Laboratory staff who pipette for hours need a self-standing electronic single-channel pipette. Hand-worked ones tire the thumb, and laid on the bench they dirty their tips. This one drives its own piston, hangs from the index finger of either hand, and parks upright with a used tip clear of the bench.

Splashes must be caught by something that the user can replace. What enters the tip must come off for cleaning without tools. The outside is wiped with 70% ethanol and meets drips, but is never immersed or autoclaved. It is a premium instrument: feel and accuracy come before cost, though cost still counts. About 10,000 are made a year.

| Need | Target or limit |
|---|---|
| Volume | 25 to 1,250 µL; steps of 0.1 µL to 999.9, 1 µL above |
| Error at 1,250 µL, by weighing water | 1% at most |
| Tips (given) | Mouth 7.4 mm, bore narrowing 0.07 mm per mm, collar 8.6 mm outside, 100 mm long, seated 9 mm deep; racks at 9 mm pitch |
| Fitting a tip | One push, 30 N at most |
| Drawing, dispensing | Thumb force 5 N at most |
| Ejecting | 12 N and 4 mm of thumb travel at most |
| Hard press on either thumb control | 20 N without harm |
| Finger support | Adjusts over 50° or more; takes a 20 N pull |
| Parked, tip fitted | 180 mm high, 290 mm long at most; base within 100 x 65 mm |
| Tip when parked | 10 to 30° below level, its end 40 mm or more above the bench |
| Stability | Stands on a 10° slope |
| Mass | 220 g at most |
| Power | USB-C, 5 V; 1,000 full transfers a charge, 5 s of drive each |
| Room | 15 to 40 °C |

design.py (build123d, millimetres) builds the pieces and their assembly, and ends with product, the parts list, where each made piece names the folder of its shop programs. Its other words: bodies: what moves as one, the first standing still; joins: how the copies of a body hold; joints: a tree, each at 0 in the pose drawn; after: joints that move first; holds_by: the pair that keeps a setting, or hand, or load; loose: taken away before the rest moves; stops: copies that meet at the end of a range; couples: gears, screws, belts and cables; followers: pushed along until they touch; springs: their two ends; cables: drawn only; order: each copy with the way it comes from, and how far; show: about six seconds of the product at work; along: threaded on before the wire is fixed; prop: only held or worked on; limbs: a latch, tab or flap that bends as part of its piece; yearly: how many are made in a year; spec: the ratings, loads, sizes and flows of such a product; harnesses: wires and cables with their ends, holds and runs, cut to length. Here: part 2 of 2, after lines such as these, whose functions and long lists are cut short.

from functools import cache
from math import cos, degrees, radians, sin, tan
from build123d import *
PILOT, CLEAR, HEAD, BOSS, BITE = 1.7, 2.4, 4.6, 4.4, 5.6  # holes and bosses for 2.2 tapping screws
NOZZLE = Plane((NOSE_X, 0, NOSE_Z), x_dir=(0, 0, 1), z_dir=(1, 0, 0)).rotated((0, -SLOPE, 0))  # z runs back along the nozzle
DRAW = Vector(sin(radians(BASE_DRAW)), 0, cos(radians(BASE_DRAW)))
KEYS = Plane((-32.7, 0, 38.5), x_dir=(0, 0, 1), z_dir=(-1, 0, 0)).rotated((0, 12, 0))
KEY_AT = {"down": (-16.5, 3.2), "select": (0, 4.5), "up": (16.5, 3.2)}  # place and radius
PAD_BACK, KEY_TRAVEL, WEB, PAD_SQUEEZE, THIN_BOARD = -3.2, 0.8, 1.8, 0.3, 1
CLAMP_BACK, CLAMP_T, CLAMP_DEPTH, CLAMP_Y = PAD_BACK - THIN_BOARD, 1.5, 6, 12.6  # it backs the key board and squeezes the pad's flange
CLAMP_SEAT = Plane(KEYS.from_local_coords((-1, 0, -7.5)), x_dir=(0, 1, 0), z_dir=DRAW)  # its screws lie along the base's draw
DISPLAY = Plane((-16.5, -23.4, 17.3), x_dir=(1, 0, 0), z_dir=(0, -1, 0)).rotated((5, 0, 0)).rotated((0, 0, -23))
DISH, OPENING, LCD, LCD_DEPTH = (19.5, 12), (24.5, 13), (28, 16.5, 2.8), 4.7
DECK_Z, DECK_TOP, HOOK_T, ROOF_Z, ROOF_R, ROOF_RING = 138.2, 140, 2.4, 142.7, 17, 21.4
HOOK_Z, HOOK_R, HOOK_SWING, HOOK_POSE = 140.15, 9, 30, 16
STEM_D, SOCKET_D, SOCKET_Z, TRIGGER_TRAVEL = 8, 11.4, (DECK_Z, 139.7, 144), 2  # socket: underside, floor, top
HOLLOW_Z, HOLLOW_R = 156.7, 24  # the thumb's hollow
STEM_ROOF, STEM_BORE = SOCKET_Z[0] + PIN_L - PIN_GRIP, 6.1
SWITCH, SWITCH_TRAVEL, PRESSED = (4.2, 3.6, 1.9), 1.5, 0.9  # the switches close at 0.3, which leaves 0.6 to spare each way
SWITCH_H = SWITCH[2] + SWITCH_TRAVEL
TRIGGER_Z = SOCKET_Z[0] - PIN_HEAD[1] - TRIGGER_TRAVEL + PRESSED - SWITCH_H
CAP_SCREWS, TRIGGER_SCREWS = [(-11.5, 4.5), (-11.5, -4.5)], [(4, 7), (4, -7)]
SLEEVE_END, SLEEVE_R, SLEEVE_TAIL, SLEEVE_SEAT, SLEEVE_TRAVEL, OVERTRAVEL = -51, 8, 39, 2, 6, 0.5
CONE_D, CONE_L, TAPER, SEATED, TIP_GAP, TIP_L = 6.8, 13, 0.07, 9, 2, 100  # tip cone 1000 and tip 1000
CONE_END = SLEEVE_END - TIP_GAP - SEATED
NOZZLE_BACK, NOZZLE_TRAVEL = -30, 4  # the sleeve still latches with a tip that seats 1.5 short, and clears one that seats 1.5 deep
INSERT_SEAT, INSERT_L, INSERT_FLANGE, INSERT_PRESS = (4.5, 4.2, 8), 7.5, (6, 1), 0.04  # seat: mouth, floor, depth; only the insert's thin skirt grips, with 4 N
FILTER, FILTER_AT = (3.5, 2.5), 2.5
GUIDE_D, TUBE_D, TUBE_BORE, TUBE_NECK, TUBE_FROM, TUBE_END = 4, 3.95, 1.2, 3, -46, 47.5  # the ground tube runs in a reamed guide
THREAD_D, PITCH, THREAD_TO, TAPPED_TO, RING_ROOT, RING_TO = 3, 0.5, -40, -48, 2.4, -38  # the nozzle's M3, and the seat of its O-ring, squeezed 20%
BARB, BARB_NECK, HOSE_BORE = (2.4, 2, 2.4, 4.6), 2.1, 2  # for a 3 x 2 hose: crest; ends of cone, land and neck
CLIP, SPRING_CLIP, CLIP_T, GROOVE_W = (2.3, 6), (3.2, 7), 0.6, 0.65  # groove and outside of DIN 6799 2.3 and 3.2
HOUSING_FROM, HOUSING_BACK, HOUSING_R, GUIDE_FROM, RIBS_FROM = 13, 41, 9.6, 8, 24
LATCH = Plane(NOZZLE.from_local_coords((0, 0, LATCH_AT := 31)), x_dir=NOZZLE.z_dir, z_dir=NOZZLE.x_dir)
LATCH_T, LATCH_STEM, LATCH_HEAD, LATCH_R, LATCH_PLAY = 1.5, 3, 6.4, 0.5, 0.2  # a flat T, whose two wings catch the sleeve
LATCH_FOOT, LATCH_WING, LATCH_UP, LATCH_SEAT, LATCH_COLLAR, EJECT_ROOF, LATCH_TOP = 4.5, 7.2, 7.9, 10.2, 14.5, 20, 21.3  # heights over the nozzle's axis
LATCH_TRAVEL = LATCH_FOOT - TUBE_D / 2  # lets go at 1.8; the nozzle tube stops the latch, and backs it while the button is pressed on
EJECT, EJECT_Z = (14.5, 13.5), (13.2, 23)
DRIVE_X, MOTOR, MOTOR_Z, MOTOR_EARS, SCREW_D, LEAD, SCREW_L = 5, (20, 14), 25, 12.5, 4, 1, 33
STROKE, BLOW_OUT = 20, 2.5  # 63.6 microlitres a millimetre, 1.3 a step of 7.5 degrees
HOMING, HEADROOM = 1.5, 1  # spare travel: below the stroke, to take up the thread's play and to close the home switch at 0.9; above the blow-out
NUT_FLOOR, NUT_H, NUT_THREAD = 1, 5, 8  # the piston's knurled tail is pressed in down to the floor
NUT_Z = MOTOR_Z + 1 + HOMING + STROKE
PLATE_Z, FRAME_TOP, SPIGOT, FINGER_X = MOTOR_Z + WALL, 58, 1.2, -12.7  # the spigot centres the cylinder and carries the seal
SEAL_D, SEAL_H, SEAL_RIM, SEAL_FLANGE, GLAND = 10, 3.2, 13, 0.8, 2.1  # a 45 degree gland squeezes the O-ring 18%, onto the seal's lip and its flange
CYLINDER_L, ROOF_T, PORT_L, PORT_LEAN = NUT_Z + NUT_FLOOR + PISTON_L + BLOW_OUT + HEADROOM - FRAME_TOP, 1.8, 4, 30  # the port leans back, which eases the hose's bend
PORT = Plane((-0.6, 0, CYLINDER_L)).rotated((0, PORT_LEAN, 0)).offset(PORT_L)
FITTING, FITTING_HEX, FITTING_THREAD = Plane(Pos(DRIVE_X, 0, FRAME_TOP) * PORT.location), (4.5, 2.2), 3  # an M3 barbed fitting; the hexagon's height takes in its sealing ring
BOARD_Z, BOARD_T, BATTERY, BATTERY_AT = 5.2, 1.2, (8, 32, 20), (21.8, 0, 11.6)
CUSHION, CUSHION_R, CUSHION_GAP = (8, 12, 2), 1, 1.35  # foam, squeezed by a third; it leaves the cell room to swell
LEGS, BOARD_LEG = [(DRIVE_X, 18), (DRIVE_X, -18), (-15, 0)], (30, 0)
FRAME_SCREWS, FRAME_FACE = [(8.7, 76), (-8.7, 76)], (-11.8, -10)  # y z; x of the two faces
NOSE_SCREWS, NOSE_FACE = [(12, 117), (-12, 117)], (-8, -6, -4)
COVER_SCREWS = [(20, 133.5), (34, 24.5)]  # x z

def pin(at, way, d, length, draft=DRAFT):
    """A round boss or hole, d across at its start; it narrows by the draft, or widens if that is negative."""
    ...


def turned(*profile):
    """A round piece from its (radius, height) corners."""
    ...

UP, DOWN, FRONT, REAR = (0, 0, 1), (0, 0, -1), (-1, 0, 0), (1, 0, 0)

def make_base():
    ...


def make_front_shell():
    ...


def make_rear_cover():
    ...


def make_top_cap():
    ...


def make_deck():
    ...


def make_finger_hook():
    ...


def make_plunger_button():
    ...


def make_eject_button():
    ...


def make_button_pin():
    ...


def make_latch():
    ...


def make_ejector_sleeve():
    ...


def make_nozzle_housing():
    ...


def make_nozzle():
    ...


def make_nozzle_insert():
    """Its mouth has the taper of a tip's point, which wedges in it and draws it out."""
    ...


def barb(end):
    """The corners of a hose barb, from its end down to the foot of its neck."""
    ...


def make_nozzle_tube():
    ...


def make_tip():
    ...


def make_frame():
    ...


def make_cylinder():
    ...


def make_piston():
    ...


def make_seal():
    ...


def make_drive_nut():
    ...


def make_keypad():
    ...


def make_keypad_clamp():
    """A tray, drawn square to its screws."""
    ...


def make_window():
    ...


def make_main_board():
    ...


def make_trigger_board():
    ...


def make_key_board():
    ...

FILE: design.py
def make_motor():
    with BuildPart() as motor:
        with BuildSketch():
            SlotOverall(2 * MOTOR_EARS + 5, 6, rotation=90)
            with Locations((0, MOTOR_EARS), (0, -MOTOR_EARS)):
                Circle(CLEAR / 2, mode=Mode.SUBTRACT)
        extrude(amount=-0.8)
        add([pin((0, 0, 0), DOWN, *MOTOR, 0), pin((0, 0, 0), UP, 8, 1, 0)])
        Hole(SCREW_D / 2 + 0.03, 10)
    return motor.part


def make_fitting():
    across_flats, height = FITTING_HEX
    with BuildPart() as fitting:
        with BuildSketch():
            RegularPolygon(across_flats / 2, 6, major_radius=False)
        extrude(amount=height)
        add(turned(*barb(height + BARB[3]), (THREAD_D / 2, 0), (THREAD_D / 2, -FITTING_THREAD), (0, -FITTING_THREAD), (0, height + BARB[3])))
        Hole(TUBE_BORE / 2)
    return fitting.part


def make_lead_screw():
    return turned((0, -10), (SCREW_D / 2, -10), (SCREW_D / 2, SCREW_L), (0, SCREW_L))


def block(*size):
    with BuildPart() as piece:
        Box(*size, align=(Align.CENTER, Align.CENTER, Align.MIN))
    return piece.part


def make_switch():
    with BuildPart() as switch:
        add(block(*SWITCH))
        add(pin((0, 0, 0.2), UP, 1.7, SWITCH[2], 0), mode=Mode.SUBTRACT)
    return switch.part


def make_switch_stem():
    return pin((0, 0, SWITCH_H), DOWN, 1.6, SWITCH[2] - 0.2, 0)


SPRINGS = {  # wire, outer, active coils, free and fitted length
    "Ejector spring": (0.9, 11.7, 6, 39.5, RIBS_FROM - SLEEVE_SEAT),
    "Nozzle spring": (0.7, 5.8, 22, 50, GUIDE_FROM - NOZZLE_BACK - CLIP_T),
    "Latch spring": (0.55, 7.2, 4, 16, EJECT_ROOF - LATCH_SEAT),
    "Plunger spring": (0.45, 5.7, 5, 15.5, STEM_ROOF - SOCKET_Z[1])}


def make_spring(name):
    wire, outer, _, _, length = SPRINGS[name]
    return turned((outer / 2 - wire, 0), (outer / 2, 0), (outer / 2, length), (outer / 2 - wire, length))


def make_screw(length):
    with BuildPart() as screw:
        add(turned((0, -length), (0.2, -length), (1.1, 1.76 - length), (1.1, 0), (2.1, 0), (2.1, 1.06), (1.4, 1.83), (0, 1.83)))
        with Locations((0, 0, 1.83)):
            Box(2, 0.5, 2, mode=Mode.SUBTRACT)
            Box(0.5, 2, 2, mode=Mode.SUBTRACT)
    return screw.part


def make_clip(groove, outside):
    with BuildPart() as clip:
        with BuildSketch():
            Circle(outside / 2)
            Circle(groove / 2, mode=Mode.SUBTRACT)
            Polygon((0, -0.4 * groove), (outside / 2, -0.52 * groove), (outside / 2, 0.52 * groove), (0, 0.4 * groove), align=None, mode=Mode.SUBTRACT)
        extrude(amount=CLIP_T)
    return clip.part


def make_cushion():
    with BuildPart() as cushion:
        with BuildSketch():
            RectangleRounded(*CUSHION[:2], CUSHION_R)
        extrude(amount=CUSHION[2])
    return cushion.part


def make_o_ring(bore, cord):
    return Solid.make_torus((bore + cord) / 2, cord / 2)


def driven(at, head):
    """The place of a screw whose head looks that way."""
    return Plane(at, z_dir=head).location


if __name__ == "__main__":
    screw, long_screw, cushion, switch, stem = make_screw(6.5), make_screw(9.5), make_cushion(), make_switch(), make_switch_stem()
    home = Pos(DRIVE_X + FINGER_X, 0, BOARD_Z + BOARD_T) * Rot(Z=90)
    assembly = Compound(children=[
        make_frame(),  # Frame-1
        make_base(),  # Base-1
        make_front_shell(),  # Front shell-1
        make_rear_cover(),  # Rear cover-1
        make_top_cap(),  # Top cap-1
        make_deck(),  # Deck-1
        Rot(Z=HOOK_POSE) * make_finger_hook(),  # Finger hook-1
        Pos(0, 0, HOOK_Z + 0.6) * make_o_ring(11, 1.5),  # Friction ring-1
        make_plunger_button(),  # Plunger button-1
        Pos(0, 0, SOCKET_Z[0]) * make_button_pin(),  # Button pin-1
        Pos(0, 0, SOCKET_Z[1]) * make_spring("Plunger spring"),  # Plunger spring-1
        Pos(0, 0, TRIGGER_Z - THIN_BOARD) * make_trigger_board(),  # Trigger board-1
        Pos(0, 0, TRIGGER_Z) * Rot(Z=90) * switch,  # Switch-1
        Pos(0, 0, TRIGGER_Z) * stem,  # Switch stem-1
        NOZZLE * make_nozzle_housing(),  # Nozzle housing-1
        NOZZLE * make_ejector_sleeve(),  # Ejector sleeve-1
        NOZZLE.offset(SLEEVE_SEAT) * make_spring("Ejector spring"),  # Ejector spring-1
        Plane(NOZZLE.offset(LATCH_AT + LATCH_T / 2).origin, x_dir=NOZZLE.y_dir, z_dir=-NOZZLE.z_dir) * make_latch(),  # Latch-1
        LATCH.offset(LATCH_SEAT) * make_spring("Latch spring"),  # Latch spring-1
        LATCH * make_eject_button(),  # Eject button-1
        NOZZLE * make_nozzle(),  # Nozzle-1
        NOZZLE.offset(CONE_END) * make_nozzle_insert(),  # Nozzle insert-1
        NOZZLE.offset(CONE_END + FILTER_AT) * pin((0, 0, 0), UP, *FILTER, 0),  # Filter-1
        NOZZLE * make_nozzle_tube(),  # Nozzle tube-1
        NOZZLE.offset((THREAD_TO + RING_TO) / 2) * make_o_ring(RING_ROOT, 1),  # Nozzle O-ring-1
        NOZZLE.offset(NOZZLE_BACK) * make_clip(*SPRING_CLIP),  # Spring clip-1
        NOZZLE.offset(NOZZLE_BACK + CLIP_T) * make_spring("Nozzle spring"),  # Nozzle spring-1
        NOZZLE.offset(HOUSING_BACK + 0.02) * make_clip(*CLIP),  # Clip-1
        NOZZLE.offset(SLEEVE_END - TIP_GAP) * make_tip(),  # Tip-1
        Pos(DRIVE_X, 0, MOTOR_Z) * make_motor(),  # Motor-1
        Pos(DRIVE_X, 0, MOTOR_Z) * make_lead_screw(),  # Lead screw-1
        Pos(DRIVE_X, 0, NUT_Z) * make_drive_nut(),  # Drive nut-1
        Pos(DRIVE_X, 0, NUT_Z + NUT_FLOOR) * make_piston(),  # Piston-1
        Pos(DRIVE_X, 0, FRAME_TOP + SPIGOT) * make_seal(),  # Seal-1
        Pos(DRIVE_X, 0, FRAME_TOP + SPIGOT + SEAL_FLANGE + 0.55) * make_o_ring(SEAL_D, 1.5),  # Piston O-ring-1
        Pos(DRIVE_X, 0, FRAME_TOP) * make_cylinder(),  # Cylinder-1
        FITTING * make_fitting(),  # Hose fitting-1
        Pos(0, 0, BOARD_Z) * make_main_board(),  # Main board-1
        home * switch,  # Switch-2
        home * stem,  # Switch stem-2
        Pos(BATTERY_AT) * block(*BATTERY),  # Battery-1
        Pos(BATTERY_AT) * Pos(0, 0, BATTERY[2]) * cushion,  # Cushion-1
        Pos(BATTERY_AT) * Pos(BATTERY[0] / 2, 0, BATTERY[2] / 2.5) * Rot(Y=90) * cushion,  # Cushion-2
        KEYS * make_keypad(),  # Keypad-1
        KEYS.offset(PAD_BACK) * Rot(X=180) * make_key_board(),  # Key board-1
        make_keypad_clamp(),  # Keypad clamp-1
        DISPLAY.offset(-LCD_DEPTH) * make_window(),  # Window-1
        DISPLAY.offset(-LCD_DEPTH - 1 - LCD[2]) * block(*LCD),  # Display-1
        *[driven((DRIVE_X, y, MOTOR_Z - 0.8), DOWN) * screw for y in (MOTOR_EARS, -MOTOR_EARS)],  # Screw
        *[driven((DRIVE_X, y, FRAME_TOP + 1.8), UP) * screw for y in (MOTOR_EARS, -MOTOR_EARS)],  # Screw
        driven((*BOARD_LEG, BOARD_Z), DOWN) * screw,  # Screw
        *[driven((FRAME_FACE[1], *p), REAR) * screw for p in FRAME_SCREWS],  # Screw
        *[driven((*p, DECK_Z), DOWN) * screw for p in CAP_SCREWS],  # Screw
        *[driven((*p, TRIGGER_Z - THIN_BOARD), DOWN) * screw for p in TRIGGER_SCREWS],  # Screw
        *[driven((x + 1.8, 0, z), REAR) * screw for x, z in COVER_SCREWS],  # Screw
        *[CLAMP_SEAT * Pos(y, 0, CLAMP_T) * screw for y in (CLAMP_Y, -CLAMP_Y)],  # Screw
        *[driven((NOSE_FACE[2], *p), REAR) * long_screw for p in NOSE_SCREWS],  # Long screw
        *[driven((*p, BOARD_Z - 1.8), DOWN) * long_screw for p in LEGS],  # Long screw
    ])


def at(plane, x=0, y=0, z=0):
    return tuple(plane.from_local_coords((x, y, z)))


def made(name, material, finish, **words):
    return {name: {"folder": name.lower().replace(" ", "_"), "material": material, "finish": finish, **words}}


def m3(male, start, end, plane=Plane.XY):
    return [{"male": male, "d": THREAD_D, "pitch": PITCH, "from": at(plane, z=start), "to": at(plane, z=end)}]


def screws(*numbers):
    return [f"Screw-{n}" for n in numbers]


def put(copies, way, travel):
    return {"put": copies if isinstance(copies, list) else [copies], "from": tuple(way), "travel": travel}


def harness(name, after, socket, far, run, wires, size="AWG30", **holds):
    """Leads from a socket of the main board; wires are net, colour and amps, pin to pin."""
    return {"name": name, "after": after, "ends": {"main": {"board": "Main board-1", "ref": socket}, "far": far}, "holds": holds, "runs": [["main", *run, "far"]],
            "wires": [[net, f"main.{i}", f"far.{i}", f"{size} {colour}", amps] for i, (net, colour, amps) in enumerate(wires, 1)]}


def key(name, u, r):
    reach = r + WEB
    return {"name": f"{name} key", "of": "Keypad-1", "box": [(u - r, -r, PAD_BACK + 0.1), (u + r, r, 2)], "at": at(KEYS, u, -reach), "axis": tuple(-KEYS.x_dir),
            "range": [0, degrees(KEY_TRAVEL / (reach + 2))]}


def act(name, joint, start, end, grip, place, by, curve):
    return {"act": name, "joint": joint, "from": start, "to": end, "grip": grip, "at": place, "hold": "Front shell-1", "by": by, "curve": curve, "source": "worked"}


WHITE, PURPLE, BLACK = "#eceef0 plastic", "#5a4ba0 plastic", "#23282a plastic"
BACK, OUT, LIFT = tuple(NOZZLE.z_dir), tuple(-NOZZLE.z_dir), tuple(LATCH.z_dir)
TURN, KEY_LIMBS = 360 / LEAD, [key(name, *place) for name, place in KEY_AT.items()]
KEY_ANGLE, BARB_TOP = KEY_LIMBS[1]["range"][1], at(FITTING, z=FITTING_HEX[1] + BARB[3])
PISTON_RANGE, CLICK = [-STROKE - HOMING, BLOW_OUT + HEADROOM], TIP_GAP + OVERTRAVEL
STEPPER, DETECTOR = "stepper motor 20 mm 3 V 0.6 W with lead screw Tr4x1", "detector switch 4.2 x 3.6, travel 1.5 mm, 10 mA"

product = {
    "name": "Self-standing electronic single-channel pipette",
    "yearly": 10000,
    "pieces": {
        **made("Frame", "PA6-GF30", BLACK), **made("Base", "PC-ABS", WHITE), **made("Front shell", "PC-ABS", PURPLE), **made("Rear cover", "PC-ABS", PURPLE),
        **made("Top cap", "PA6-GF30", WHITE), **made("Deck", "PC-ABS", WHITE), **made("Finger hook", "PA6-GF30", WHITE),
        **made("Plunger button", "acetal (POM)", WHITE), **made("Eject button", "acetal (POM)", WHITE), **made("Button pin", "stainless steel 304", "stainless steel"),
        **made("Nozzle housing", "acetal (POM)", WHITE), **made("Ejector sleeve", "PP", WHITE), **made("Nozzle insert", "PP medical", WHITE),
        **made("Nozzle", "PVDF", BLACK, threads=m3(False, THREAD_TO, TAPPED_TO)),
        **made("Nozzle tube", "stainless steel 304", "stainless steel", threads=m3(True, TUBE_FROM, THREAD_TO)),
        **made("Cylinder", "PPS-GF40", BLACK, threads=m3(False, 0, -PORT_L, PORT)),
        **made("Piston", "stainless steel 303", "stainless steel"), **made("Seal", "PTFE", WHITE), **made("Keypad", "silicone", "#66737a plastic"), **made("Window", "PC", "clear"),
        **made("Latch", "stainless steel 304", "stainless steel"), **made("Keypad clamp", "PA6-GF30", BLACK), **made("Cushion", "foam", BLACK),
        **made("Drive nut", "acetal (POM)", WHITE, threads=[{"male": False, "d": SCREW_D, "pitch": LEAD, "from": (0, 0, 0), "to": (0, 0, NUT_THREAD)}]),
        **{k: v for name in SPRINGS for k, v in made(name, "stainless steel 304", "stainless steel").items()},
        **{k: v for name in ("Main board", "Key board", "Trigger board") for k, v in made(name, "FR4", "green").items()},
        "Motor": {"bought": STEPPER, "material": "steel", "finish": "zinc steel", "grams": 18},
        "Lead screw": {"bought": STEPPER, "material": "stainless steel", "finish": "stainless steel", "grams": 4,
                       "threads": [{"male": True, "d": SCREW_D, "pitch": LEAD, "from": (0, 0, 1), "to": (0, 0, SCREW_L)}]},
        "Switch": {"bought": DETECTOR, "material": "plastic", "finish": "stainless steel", "grams": 0.04},
        "Switch stem": {"bought": DETECTOR, "material": "plastic", "finish": BLACK, "grams": 0.01},
        "Battery": {"bought": "lithium-ion battery 802030 3.7 V 450 mAh with protection circuit and thermistor", "material": "plastic", "finish": "aluminium", "grams": 10},
        "Display": {"bought": "LCD module 28 x 16.5, four digits, I2C, 3 V 0.001 W", "material": "glass", "finish": "#8b9a98 plastic", "grams": 3},  # its socket is in its back
        "Tip": {"bought": "pipette tip 1250 ul", "material": "PP", "finish": "clear", "grams": 0.8, "prop": True},
        "Friction ring": {"bought": "ORING 11x1.5"}, "Piston O-ring": {"bought": "ORING 10x1.5", "material": "rubber FKM"}, "Nozzle O-ring": {"bought": "ORING 2.4x1", "material": "rubber FKM"},
        "Hose fitting": {"bought": "barbed fitting M3 for hose 3x2, with sealing ring", "material": "stainless steel", "finish": "stainless steel", "grams": 0.5,
                         "threads": m3(True, -FITTING_THREAD, 0)},
        "Clip": {"bought": "DIN6799 2.3"}, "Spring clip": {"bought": "DIN6799 3.2"},
        "Filter": {"bought": "porous polyethylene pipette filter 3.5 x 2.5", "material": "HDPE", "finish": WHITE, "grams": 0.01},
        "Screw": {"bought": "TAPPING 2.2x6.5"}, "Long screw": {"bought": "TAPPING 2.2x9.5"}},
    "bodies": {
        "body": ["Frame-1"], "hook": ["Finger hook-1"], "plunger": ["Plunger button-1", "Button pin-1"], "latch": ["Eject button-1", "Latch-1"],
        "sleeve": ["Ejector sleeve-1"], "nozzle": ["Nozzle tube-1", "Nozzle-1", "Nozzle O-ring-1", "Clip-1", "Spring clip-1"], "insert": ["Nozzle insert-1", "Filter-1"], "tip": ["Tip-1"],
        "rotor": ["Lead screw-1"], "piston": ["Drive nut-1", "Piston-1"], "trigger stem": ["Switch stem-1"], "home stem": ["Switch stem-2"]},
    "joins": [
        ["Plunger button-1", "Button pin-1", "press"], ["Eject button-1", "Latch-1", "press"], ["Filter-1", "Nozzle insert-1", "press"],
        ["Cushion-1", "Battery-1", "glue"], ["Cushion-2", "Battery-1", "glue"], ["Spring clip-1", "Nozzle tube-1", "snap"],
        ["Clip-1", "Nozzle tube-1", "snap"], ["Piston-1", "Drive nut-1", "press"], ["Window-1", "Base-1", "glue"], ["Display-1", "Window-1", "glue"],
        ["Switch-1", "Trigger board-1", "solder"], ["Switch-2", "Main board-1", "solder"]],
    "joints": [
        {"name": "hook", "type": "hinge", "on": "body", "moves": "hook", "at": (0, 0, HOOK_Z), "axis": UP, "range": [-HOOK_SWING - HOOK_POSE, HOOK_SWING - HOOK_POSE],
         "holds_by": ["Friction ring-1", "Finger hook-1"]},
        {"name": "trigger", "type": "slide", "on": "body", "moves": "plunger", "at": (0, 0, DECK_TOP), "axis": DOWN, "range": [0, TRIGGER_TRAVEL]},
        {"name": "trigger switch", "type": "slide", "on": "body", "moves": "trigger stem", "at": (0, 0, TRIGGER_Z), "axis": DOWN, "range": [0, SWITCH_TRAVEL]},
        {"name": "eject", "type": "slide", "on": "body", "moves": "latch", "at": at(LATCH, z=LATCH_SEAT), "axis": tuple(-LATCH.z_dir), "range": [0, LATCH_TRAVEL]},
        {"name": "sleeve", "type": "slide", "on": "body", "moves": "sleeve", "at": at(NOZZLE, z=RIBS_FROM), "axis": OUT, "range": [-OVERTRAVEL, SLEEVE_TRAVEL],
         "after": {"eject": LATCH_TRAVEL}, "holds_by": ["Latch-1", "Ejector sleeve-1"]},  # only the way out needs the button; on the way back the latch rides under the wall
        {"name": "nozzle", "type": "slide", "on": "body", "moves": "nozzle", "at": at(NOZZLE, z=RIBS_FROM), "axis": BACK, "range": [0, NOZZLE_TRAVEL]},
        {"name": "tip", "type": "slide", "on": "nozzle", "moves": "tip", "at": at(NOZZLE, z=CONE_END), "axis": OUT, "range": [0, SEATED + 3], "loose": True,
         "holds_by": ["Tip-1", "Nozzle-1"]},
        {"name": "insert", "type": "slide", "on": "nozzle", "moves": "insert", "at": at(NOZZLE, z=CONE_END), "axis": OUT, "range": [0, INSERT_L], "loose": True,
         "after": {"tip": SEATED + 3}, "holds_by": ["Nozzle insert-1", "Nozzle-1"]},
        {"name": "motor", "type": "hinge", "on": "body", "moves": "rotor", "at": (DRIVE_X, 0, MOTOR_Z), "axis": DOWN, "range": [end * TURN for end in PISTON_RANGE]},
        {"name": "piston", "type": "slide", "on": "body", "moves": "piston", "at": (DRIVE_X, 0, NUT_Z), "axis": UP, "range": PISTON_RANGE},
        {"name": "home switch", "type": "slide", "on": "body", "moves": "home stem", "at": (DRIVE_X + FINGER_X, 0, BOARD_Z), "axis": DOWN, "range": [0, SWITCH_TRAVEL]}],
    "couples": [{"follows": "piston", "drive": "motor", "ratio": 1 / TURN, "between": ["Drive nut-1", "Lead screw-1"]}],
    "followers": [
        {"joint": "trigger switch", "between": ["Switch stem-1", "Button pin-1"], "toward": -1},
        {"joint": "home switch", "between": ["Switch stem-2", "Drive nut-1"], "toward": -1}],
    "stops": [
        {"joint": "hook", "at": HOOK_SWING - HOOK_POSE, "between": ["Finger hook-1", "Deck-1"]},
        {"joint": "trigger", "at": TRIGGER_TRAVEL, "between": ["Plunger button-1", "Deck-1"]},
        {"joint": "eject", "at": LATCH_TRAVEL, "between": ["Latch-1", "Nozzle tube-1"]},
        {"joint": "sleeve", "at": SLEEVE_TRAVEL, "between": ["Ejector sleeve-1", "Front shell-1"]},
        {"joint": "nozzle", "at": NOZZLE_TRAVEL, "between": ["Nozzle tube-1", "Nozzle housing-1"]}],
    "limbs": KEY_LIMBS,
    "springs": [
        {"copy": "Ejector spring-1", "from": ["sleeve", at(NOZZLE, z=SLEEVE_SEAT)], "to": ["body", at(NOZZLE, z=RIBS_FROM)]},
        {"copy": "Nozzle spring-1", "from": ["nozzle", at(NOZZLE, z=NOZZLE_BACK + CLIP_T)], "to": ["body", at(NOZZLE, z=GUIDE_FROM)]},
        {"copy": "Latch spring-1", "from": ["body", at(LATCH, z=LATCH_SEAT)], "to": ["latch", at(LATCH, z=EJECT_ROOF)]},
        {"copy": "Plunger spring-1", "from": ["body", (0, 0, SOCKET_Z[1])], "to": ["plunger", (0, 0, STEM_ROOF)]}],
    "order": [
        put("Frame-1", UP, 10),
        {"group": "drive", "steps": [
            put(["Motor-1", "Lead screw-1"], UP, 10), {"group": "piston", "steps": [put("Drive nut-1", UP, 10), put("Piston-1", UP, 20)]},
            put("@piston", UP, 40)]},  # the nut is run onto the screw by turning
        put("@drive", DOWN, 70), put(screws(1, 2), DOWN, 25),
        put("Seal-1", UP, 30), put("Piston O-ring-1", UP, 30), put("Cylinder-1", UP, 35), put(screws(3, 4), UP, 35), put("Hose fitting-1", FITTING.z_dir, 10),
        {"group": "controller", "steps": [put("Main board-1", UP, 10), put(["Switch-2", "Switch stem-2"], UP, 10)]},
        put("@controller", DOWN, 15), put(screws(5), DOWN, 15),
        {"group": "cell", "steps": [put("Battery-1", UP, 10), put("Cushion-1", UP, 10), put("Cushion-2", REAR, 10)]}, put("@cell", UP, 30),
        put("Front shell-1", FRONT, 70), put(screws(6, 7), REAR, 40),
        {"group": "nozzle unit", "steps": [
            put("Nozzle housing-1", UP, 10), put("Ejector spring-1", OUT, 30), put("Ejector sleeve-1", OUT, 50), put("Latch-1", -LATCH.z_dir, 40),
            {"group": "tube", "steps": [put("Nozzle tube-1", UP, 10), put("Nozzle O-ring-1", OUT, 15), put("Spring clip-1", -LATCH.z_dir, 10), put("Nozzle spring-1", BACK, 85)]},
            put("@tube", OUT, 105), put("Clip-1", -LATCH.z_dir, 20)]},
        put("@nozzle unit", BACK, 130),
        {"group": "top", "steps": [
            put("Deck-1", UP, 10), put("Friction ring-1", UP, 10), put("Finger hook-1", UP, 15), put("Top cap-1", UP, 30), put(screws(8, 9), DOWN, 30),
            put("Button pin-1", DOWN, 40), put("Plunger spring-1", UP, 20), put("Plunger button-1", UP, 20),
            {"group": "trigger", "steps": [put("Trigger board-1", UP, 10), put(["Switch-1", "Switch stem-1"], UP, 10)]},
            put("@trigger", DOWN, 30), put(screws(10, 11), DOWN, 30)]},
        {"put": ["@top"], "path": [(1.5, 0, 9), (14, 0, 7.5), (50, 0, 10)]}, put(["Long screw-1", "Long screw-2"], REAR, 40), put("Latch spring-1", LIFT, 20), put("Eject button-1", LIFT, 20),
        {"put": ["Rear cover-1"], "path": [(28, 0, 0), (8, 0, -25), (50, 0, 0)]}, put(screws(12, 13), REAR, 25),
        {"group": "base", "steps": [
            put("Base-1", UP, 10), *[{"put": [copy], "path": [tuple(DISPLAY.z_dir * -14), tuple(DRAW * 70)]} for copy in ("Window-1", "Display-1")],
            put("Keypad-1", -KEYS.z_dir, 15), put("Key board-1", -KEYS.z_dir, 15), put("Keypad clamp-1", -KEYS.z_dir, 15), put(screws(14, 15), DRAW, 20)]},
        put("@base", -DRAW, 90), put(["Long screw-3", "Long screw-4", "Long screw-5"], DOWN, 20),
        put("Nozzle-1", OUT, 25), {"group": "insert", "steps": [put("Nozzle insert-1", UP, 10), put("Filter-1", BACK, 10)]}, put("@insert", OUT, 15), put("Tip-1", OUT, 20)],
    "harnesses": [
        harness("Motor leads", "Screw-5", "J3", {"on": "Motor-1", "by": "lead", "at": (DRIVE_X - 8, 6, MOTOR_Z - 5), "out": (-0.8, 0.6, 0), "row": (0.6, 0.8, 0), "pitch": 1}, [16],
                [("A1", "black", 0.1), ("A2", "green", 0.1), ("B2", "red", 0.1), ("B1", "blue", 0.1)], "AWG28"),
        harness("Battery leads", "@cell", "BT1", {"on": "Battery-1", "by": "lead", "at": (BATTERY_AT[0], 9, BATTERY_AT[2] + BATTERY[2]), "out": UP, "row": (0, 1, 0), "pitch": 1},
                [40, (12.4, 15.5, 26), (15, 14, 36)], [("CELL", "red", 0.25), ("GND", "black", 0.25), ("NTC", "white", 0.001)]),
        harness("Trigger leads", "Long screw-2", "J6", {"board": "Trigger board-1", "ref": "J1", "out": DOWN}, [70, (12.4, -15.5, 26), (13, -11, 50), "tape", 60, (12, -7, 110)],
                [("TRIGGER", "yellow", 0.001), ("GND", "black", 0.001)], tape={"by": "tape", "on": "Cylinder-1", "at": (DRIVE_X + 5.2, -5.2, 78), "along": UP}),
        harness("Display leads", "Screw-13", "J4", {"on": "Display-1", "by": "JST SH 5", "at": at(DISPLAY, -8, 3, -LCD_DEPTH - 1 - LCD[2]), "out": tuple(-DISPLAY.z_dir), "row": tuple(DISPLAY.x_dir)},
                [65, (-15, -10, 26), (-16, -13, 40), (-21, -7, 38)], [("+3V0", "red", 0.001), ("GND", "black", 0.001), ("SDA", "blue", 0.001), ("SCL", "yellow", 0.001), ("NRST", "white", 0.001)]),
        harness("Key leads", "Screw-13", "J5", {"board": "Key board-1", "ref": "J1"}, [70, (-24, 9, 28), (-22, 10, 42), (-17, 11, 30)],
                [("GND", "black", 0.001), ("DOWN", "blue", 0.001), ("SELECT", "white", 0.001), ("UP", "yellow", 0.001)]),
        {"name": "Air hose", "after": "@nozzle unit",  # the length is from barb to barb; it is cut longer by their necks
         "ends": {"cylinder": {"on": "Hose fitting-1", "by": "fitting", "at": BARB_TOP, "out": tuple(FITTING.z_dir)}, "nozzle": {"on": "Nozzle tube-1", "by": "fitting", "at": at(NOZZLE, z=TUBE_END), "out": BACK}},
         "runs": [["cylinder", 46, (16, 0, 115), "nozzle"]], "cables": [{"kind": "PU hose 3x2", "d": 3, "from": "cylinder", "to": "nozzle"}]}],
    "spec": {
        "volts": 3.7, "run_hours": 8, "mates": [["Nozzle-1", "tip cone 1000"]], "wetted": ["Tip-1"], "meets": ["water", "ethanol"], "range_c": [15, 40],
        "flows": [{"of": "air", "bar": 0.05, "in": (DRIVE_X, 0, FRAME_TOP + CYLINDER_L - 1), "out": at(NOZZLE, z=CONE_END + 1), "bore": 1}],
        "work": [{"drive": "motor", "by": "motor", "out": "piston", "travel": PISTON_RANGE[1] - PISTON_RANGE[0], "newtons": 4, "rated": 6}],
        "loads": [{"on": "Nozzle-1", "newtons": 25, "way": BACK, "at": at(NOZZLE, z=CONE_END)}, {"joint": "trigger", "newtons": 20}, {"joint": "eject", "newtons": 20},
                  {"on": "Finger hook-1", "newtons": 20, "way": UP, "at": (38, 11, 147.7)}],
        "acts": [
            {"act": "lift", "mate": "bench", "grip": "Front shell-1", "at": (0, -18, 95), "by": ["weight"], "curve": [[0, 1.9], [100, 1.9]], "source": "worked"},
            act("set the hook to the hand", "hook", 0, -30, "Finger hook-1", (62, 18, 135), [["Friction ring-1", "Finger hook-1"], ["Friction ring-1", "Deck-1"]], [[0, 2], [-2, 1.8], [-30, 1.8]]),
            act("key press", "select key", 0, KEY_ANGLE, "Keypad-1", at(KEYS, z=1.4), ["silicone web"], [[0, 0], [KEY_ANGLE / 2, 1], [KEY_ANGLE, 3.3]]),
            # One push: the tip's rim meets the released sleeve, the taper seats, and then the nozzle gives way until the latch clicks
            act("tip on", "tip", SEATED + 3, 0, "Tip-1", at(NOZZLE, z=CONE_END + 4), [["Tip-1", "Nozzle-1"], "Ejector spring-1"],
                [[SEATED + 3, 0], [SLEEVE_TRAVEL - TIP_GAP + 0.1, 0], [SLEEVE_TRAVEL - TIP_GAP, 8.7], [0.45, 11.4], [0, 21]]),
            act("push the tip on until the latch clicks", "nozzle", 0, CLICK, "Tip-1", at(NOZZLE, z=CONE_END + 4), ["Nozzle spring-1", "Ejector spring-1"], [[0, 21], [CLICK, 24.6]]),
            act("trigger aspirating or dispensing", "trigger", 0, TRIGGER_TRAVEL, "Plunger button-1", (0, 0, HOLLOW_Z), ["Plunger spring-1", "bought switch"],
                [[0, 2], [TRIGGER_TRAVEL - PRESSED, 2.5], [TRIGGER_TRAVEL, 3.4]]),
            act("tip eject", "eject", 0, LATCH_TRAVEL, "Eject button-1", at(LATCH, z=EJECT_Z[1]), ["Latch spring-1", ["Latch-1", "Ejector sleeve-1"], ["Latch-1", "Nozzle housing-1"]],
                [[0, 8.2], [1.7, 9.4], [1.8, 5.4], [LATCH_TRAVEL, 5.9]]),
            act("draw out the insert", "insert", 0, INSERT_L, "Nozzle insert-1", at(NOZZLE, z=CONE_END - INSERT_FLANGE[1] / 2), [["Nozzle insert-1", "Nozzle-1"]], [[0, 4], [1.1, 0], [INSERT_L, 0]])]},
    "show": [
        {"move": {"trigger": TRIGGER_TRAVEL}, "seconds": 0.4}, {"move": {"trigger": 0, "motor": -12.6 * TURN}, "seconds": 1.4},
        {"move": {"trigger": TRIGGER_TRAVEL}, "seconds": 0.4}, {"move": {"trigger": 0, "motor": BLOW_OUT * TURN}, "seconds": 1.4},
        {"move": {"eject": LATCH_TRAVEL}, "seconds": 0.5}, {"move": {"sleeve": TIP_GAP}, "seconds": 0.2},
        {"move": {"sleeve": SLEEVE_TRAVEL, "tip": SLEEVE_TRAVEL - TIP_GAP}, "seconds": 0.3}, {"move": {"tip": SEATED + 3}, "seconds": 0.3}, {"move": {"hook": -30}, "seconds": 1.2}],
}
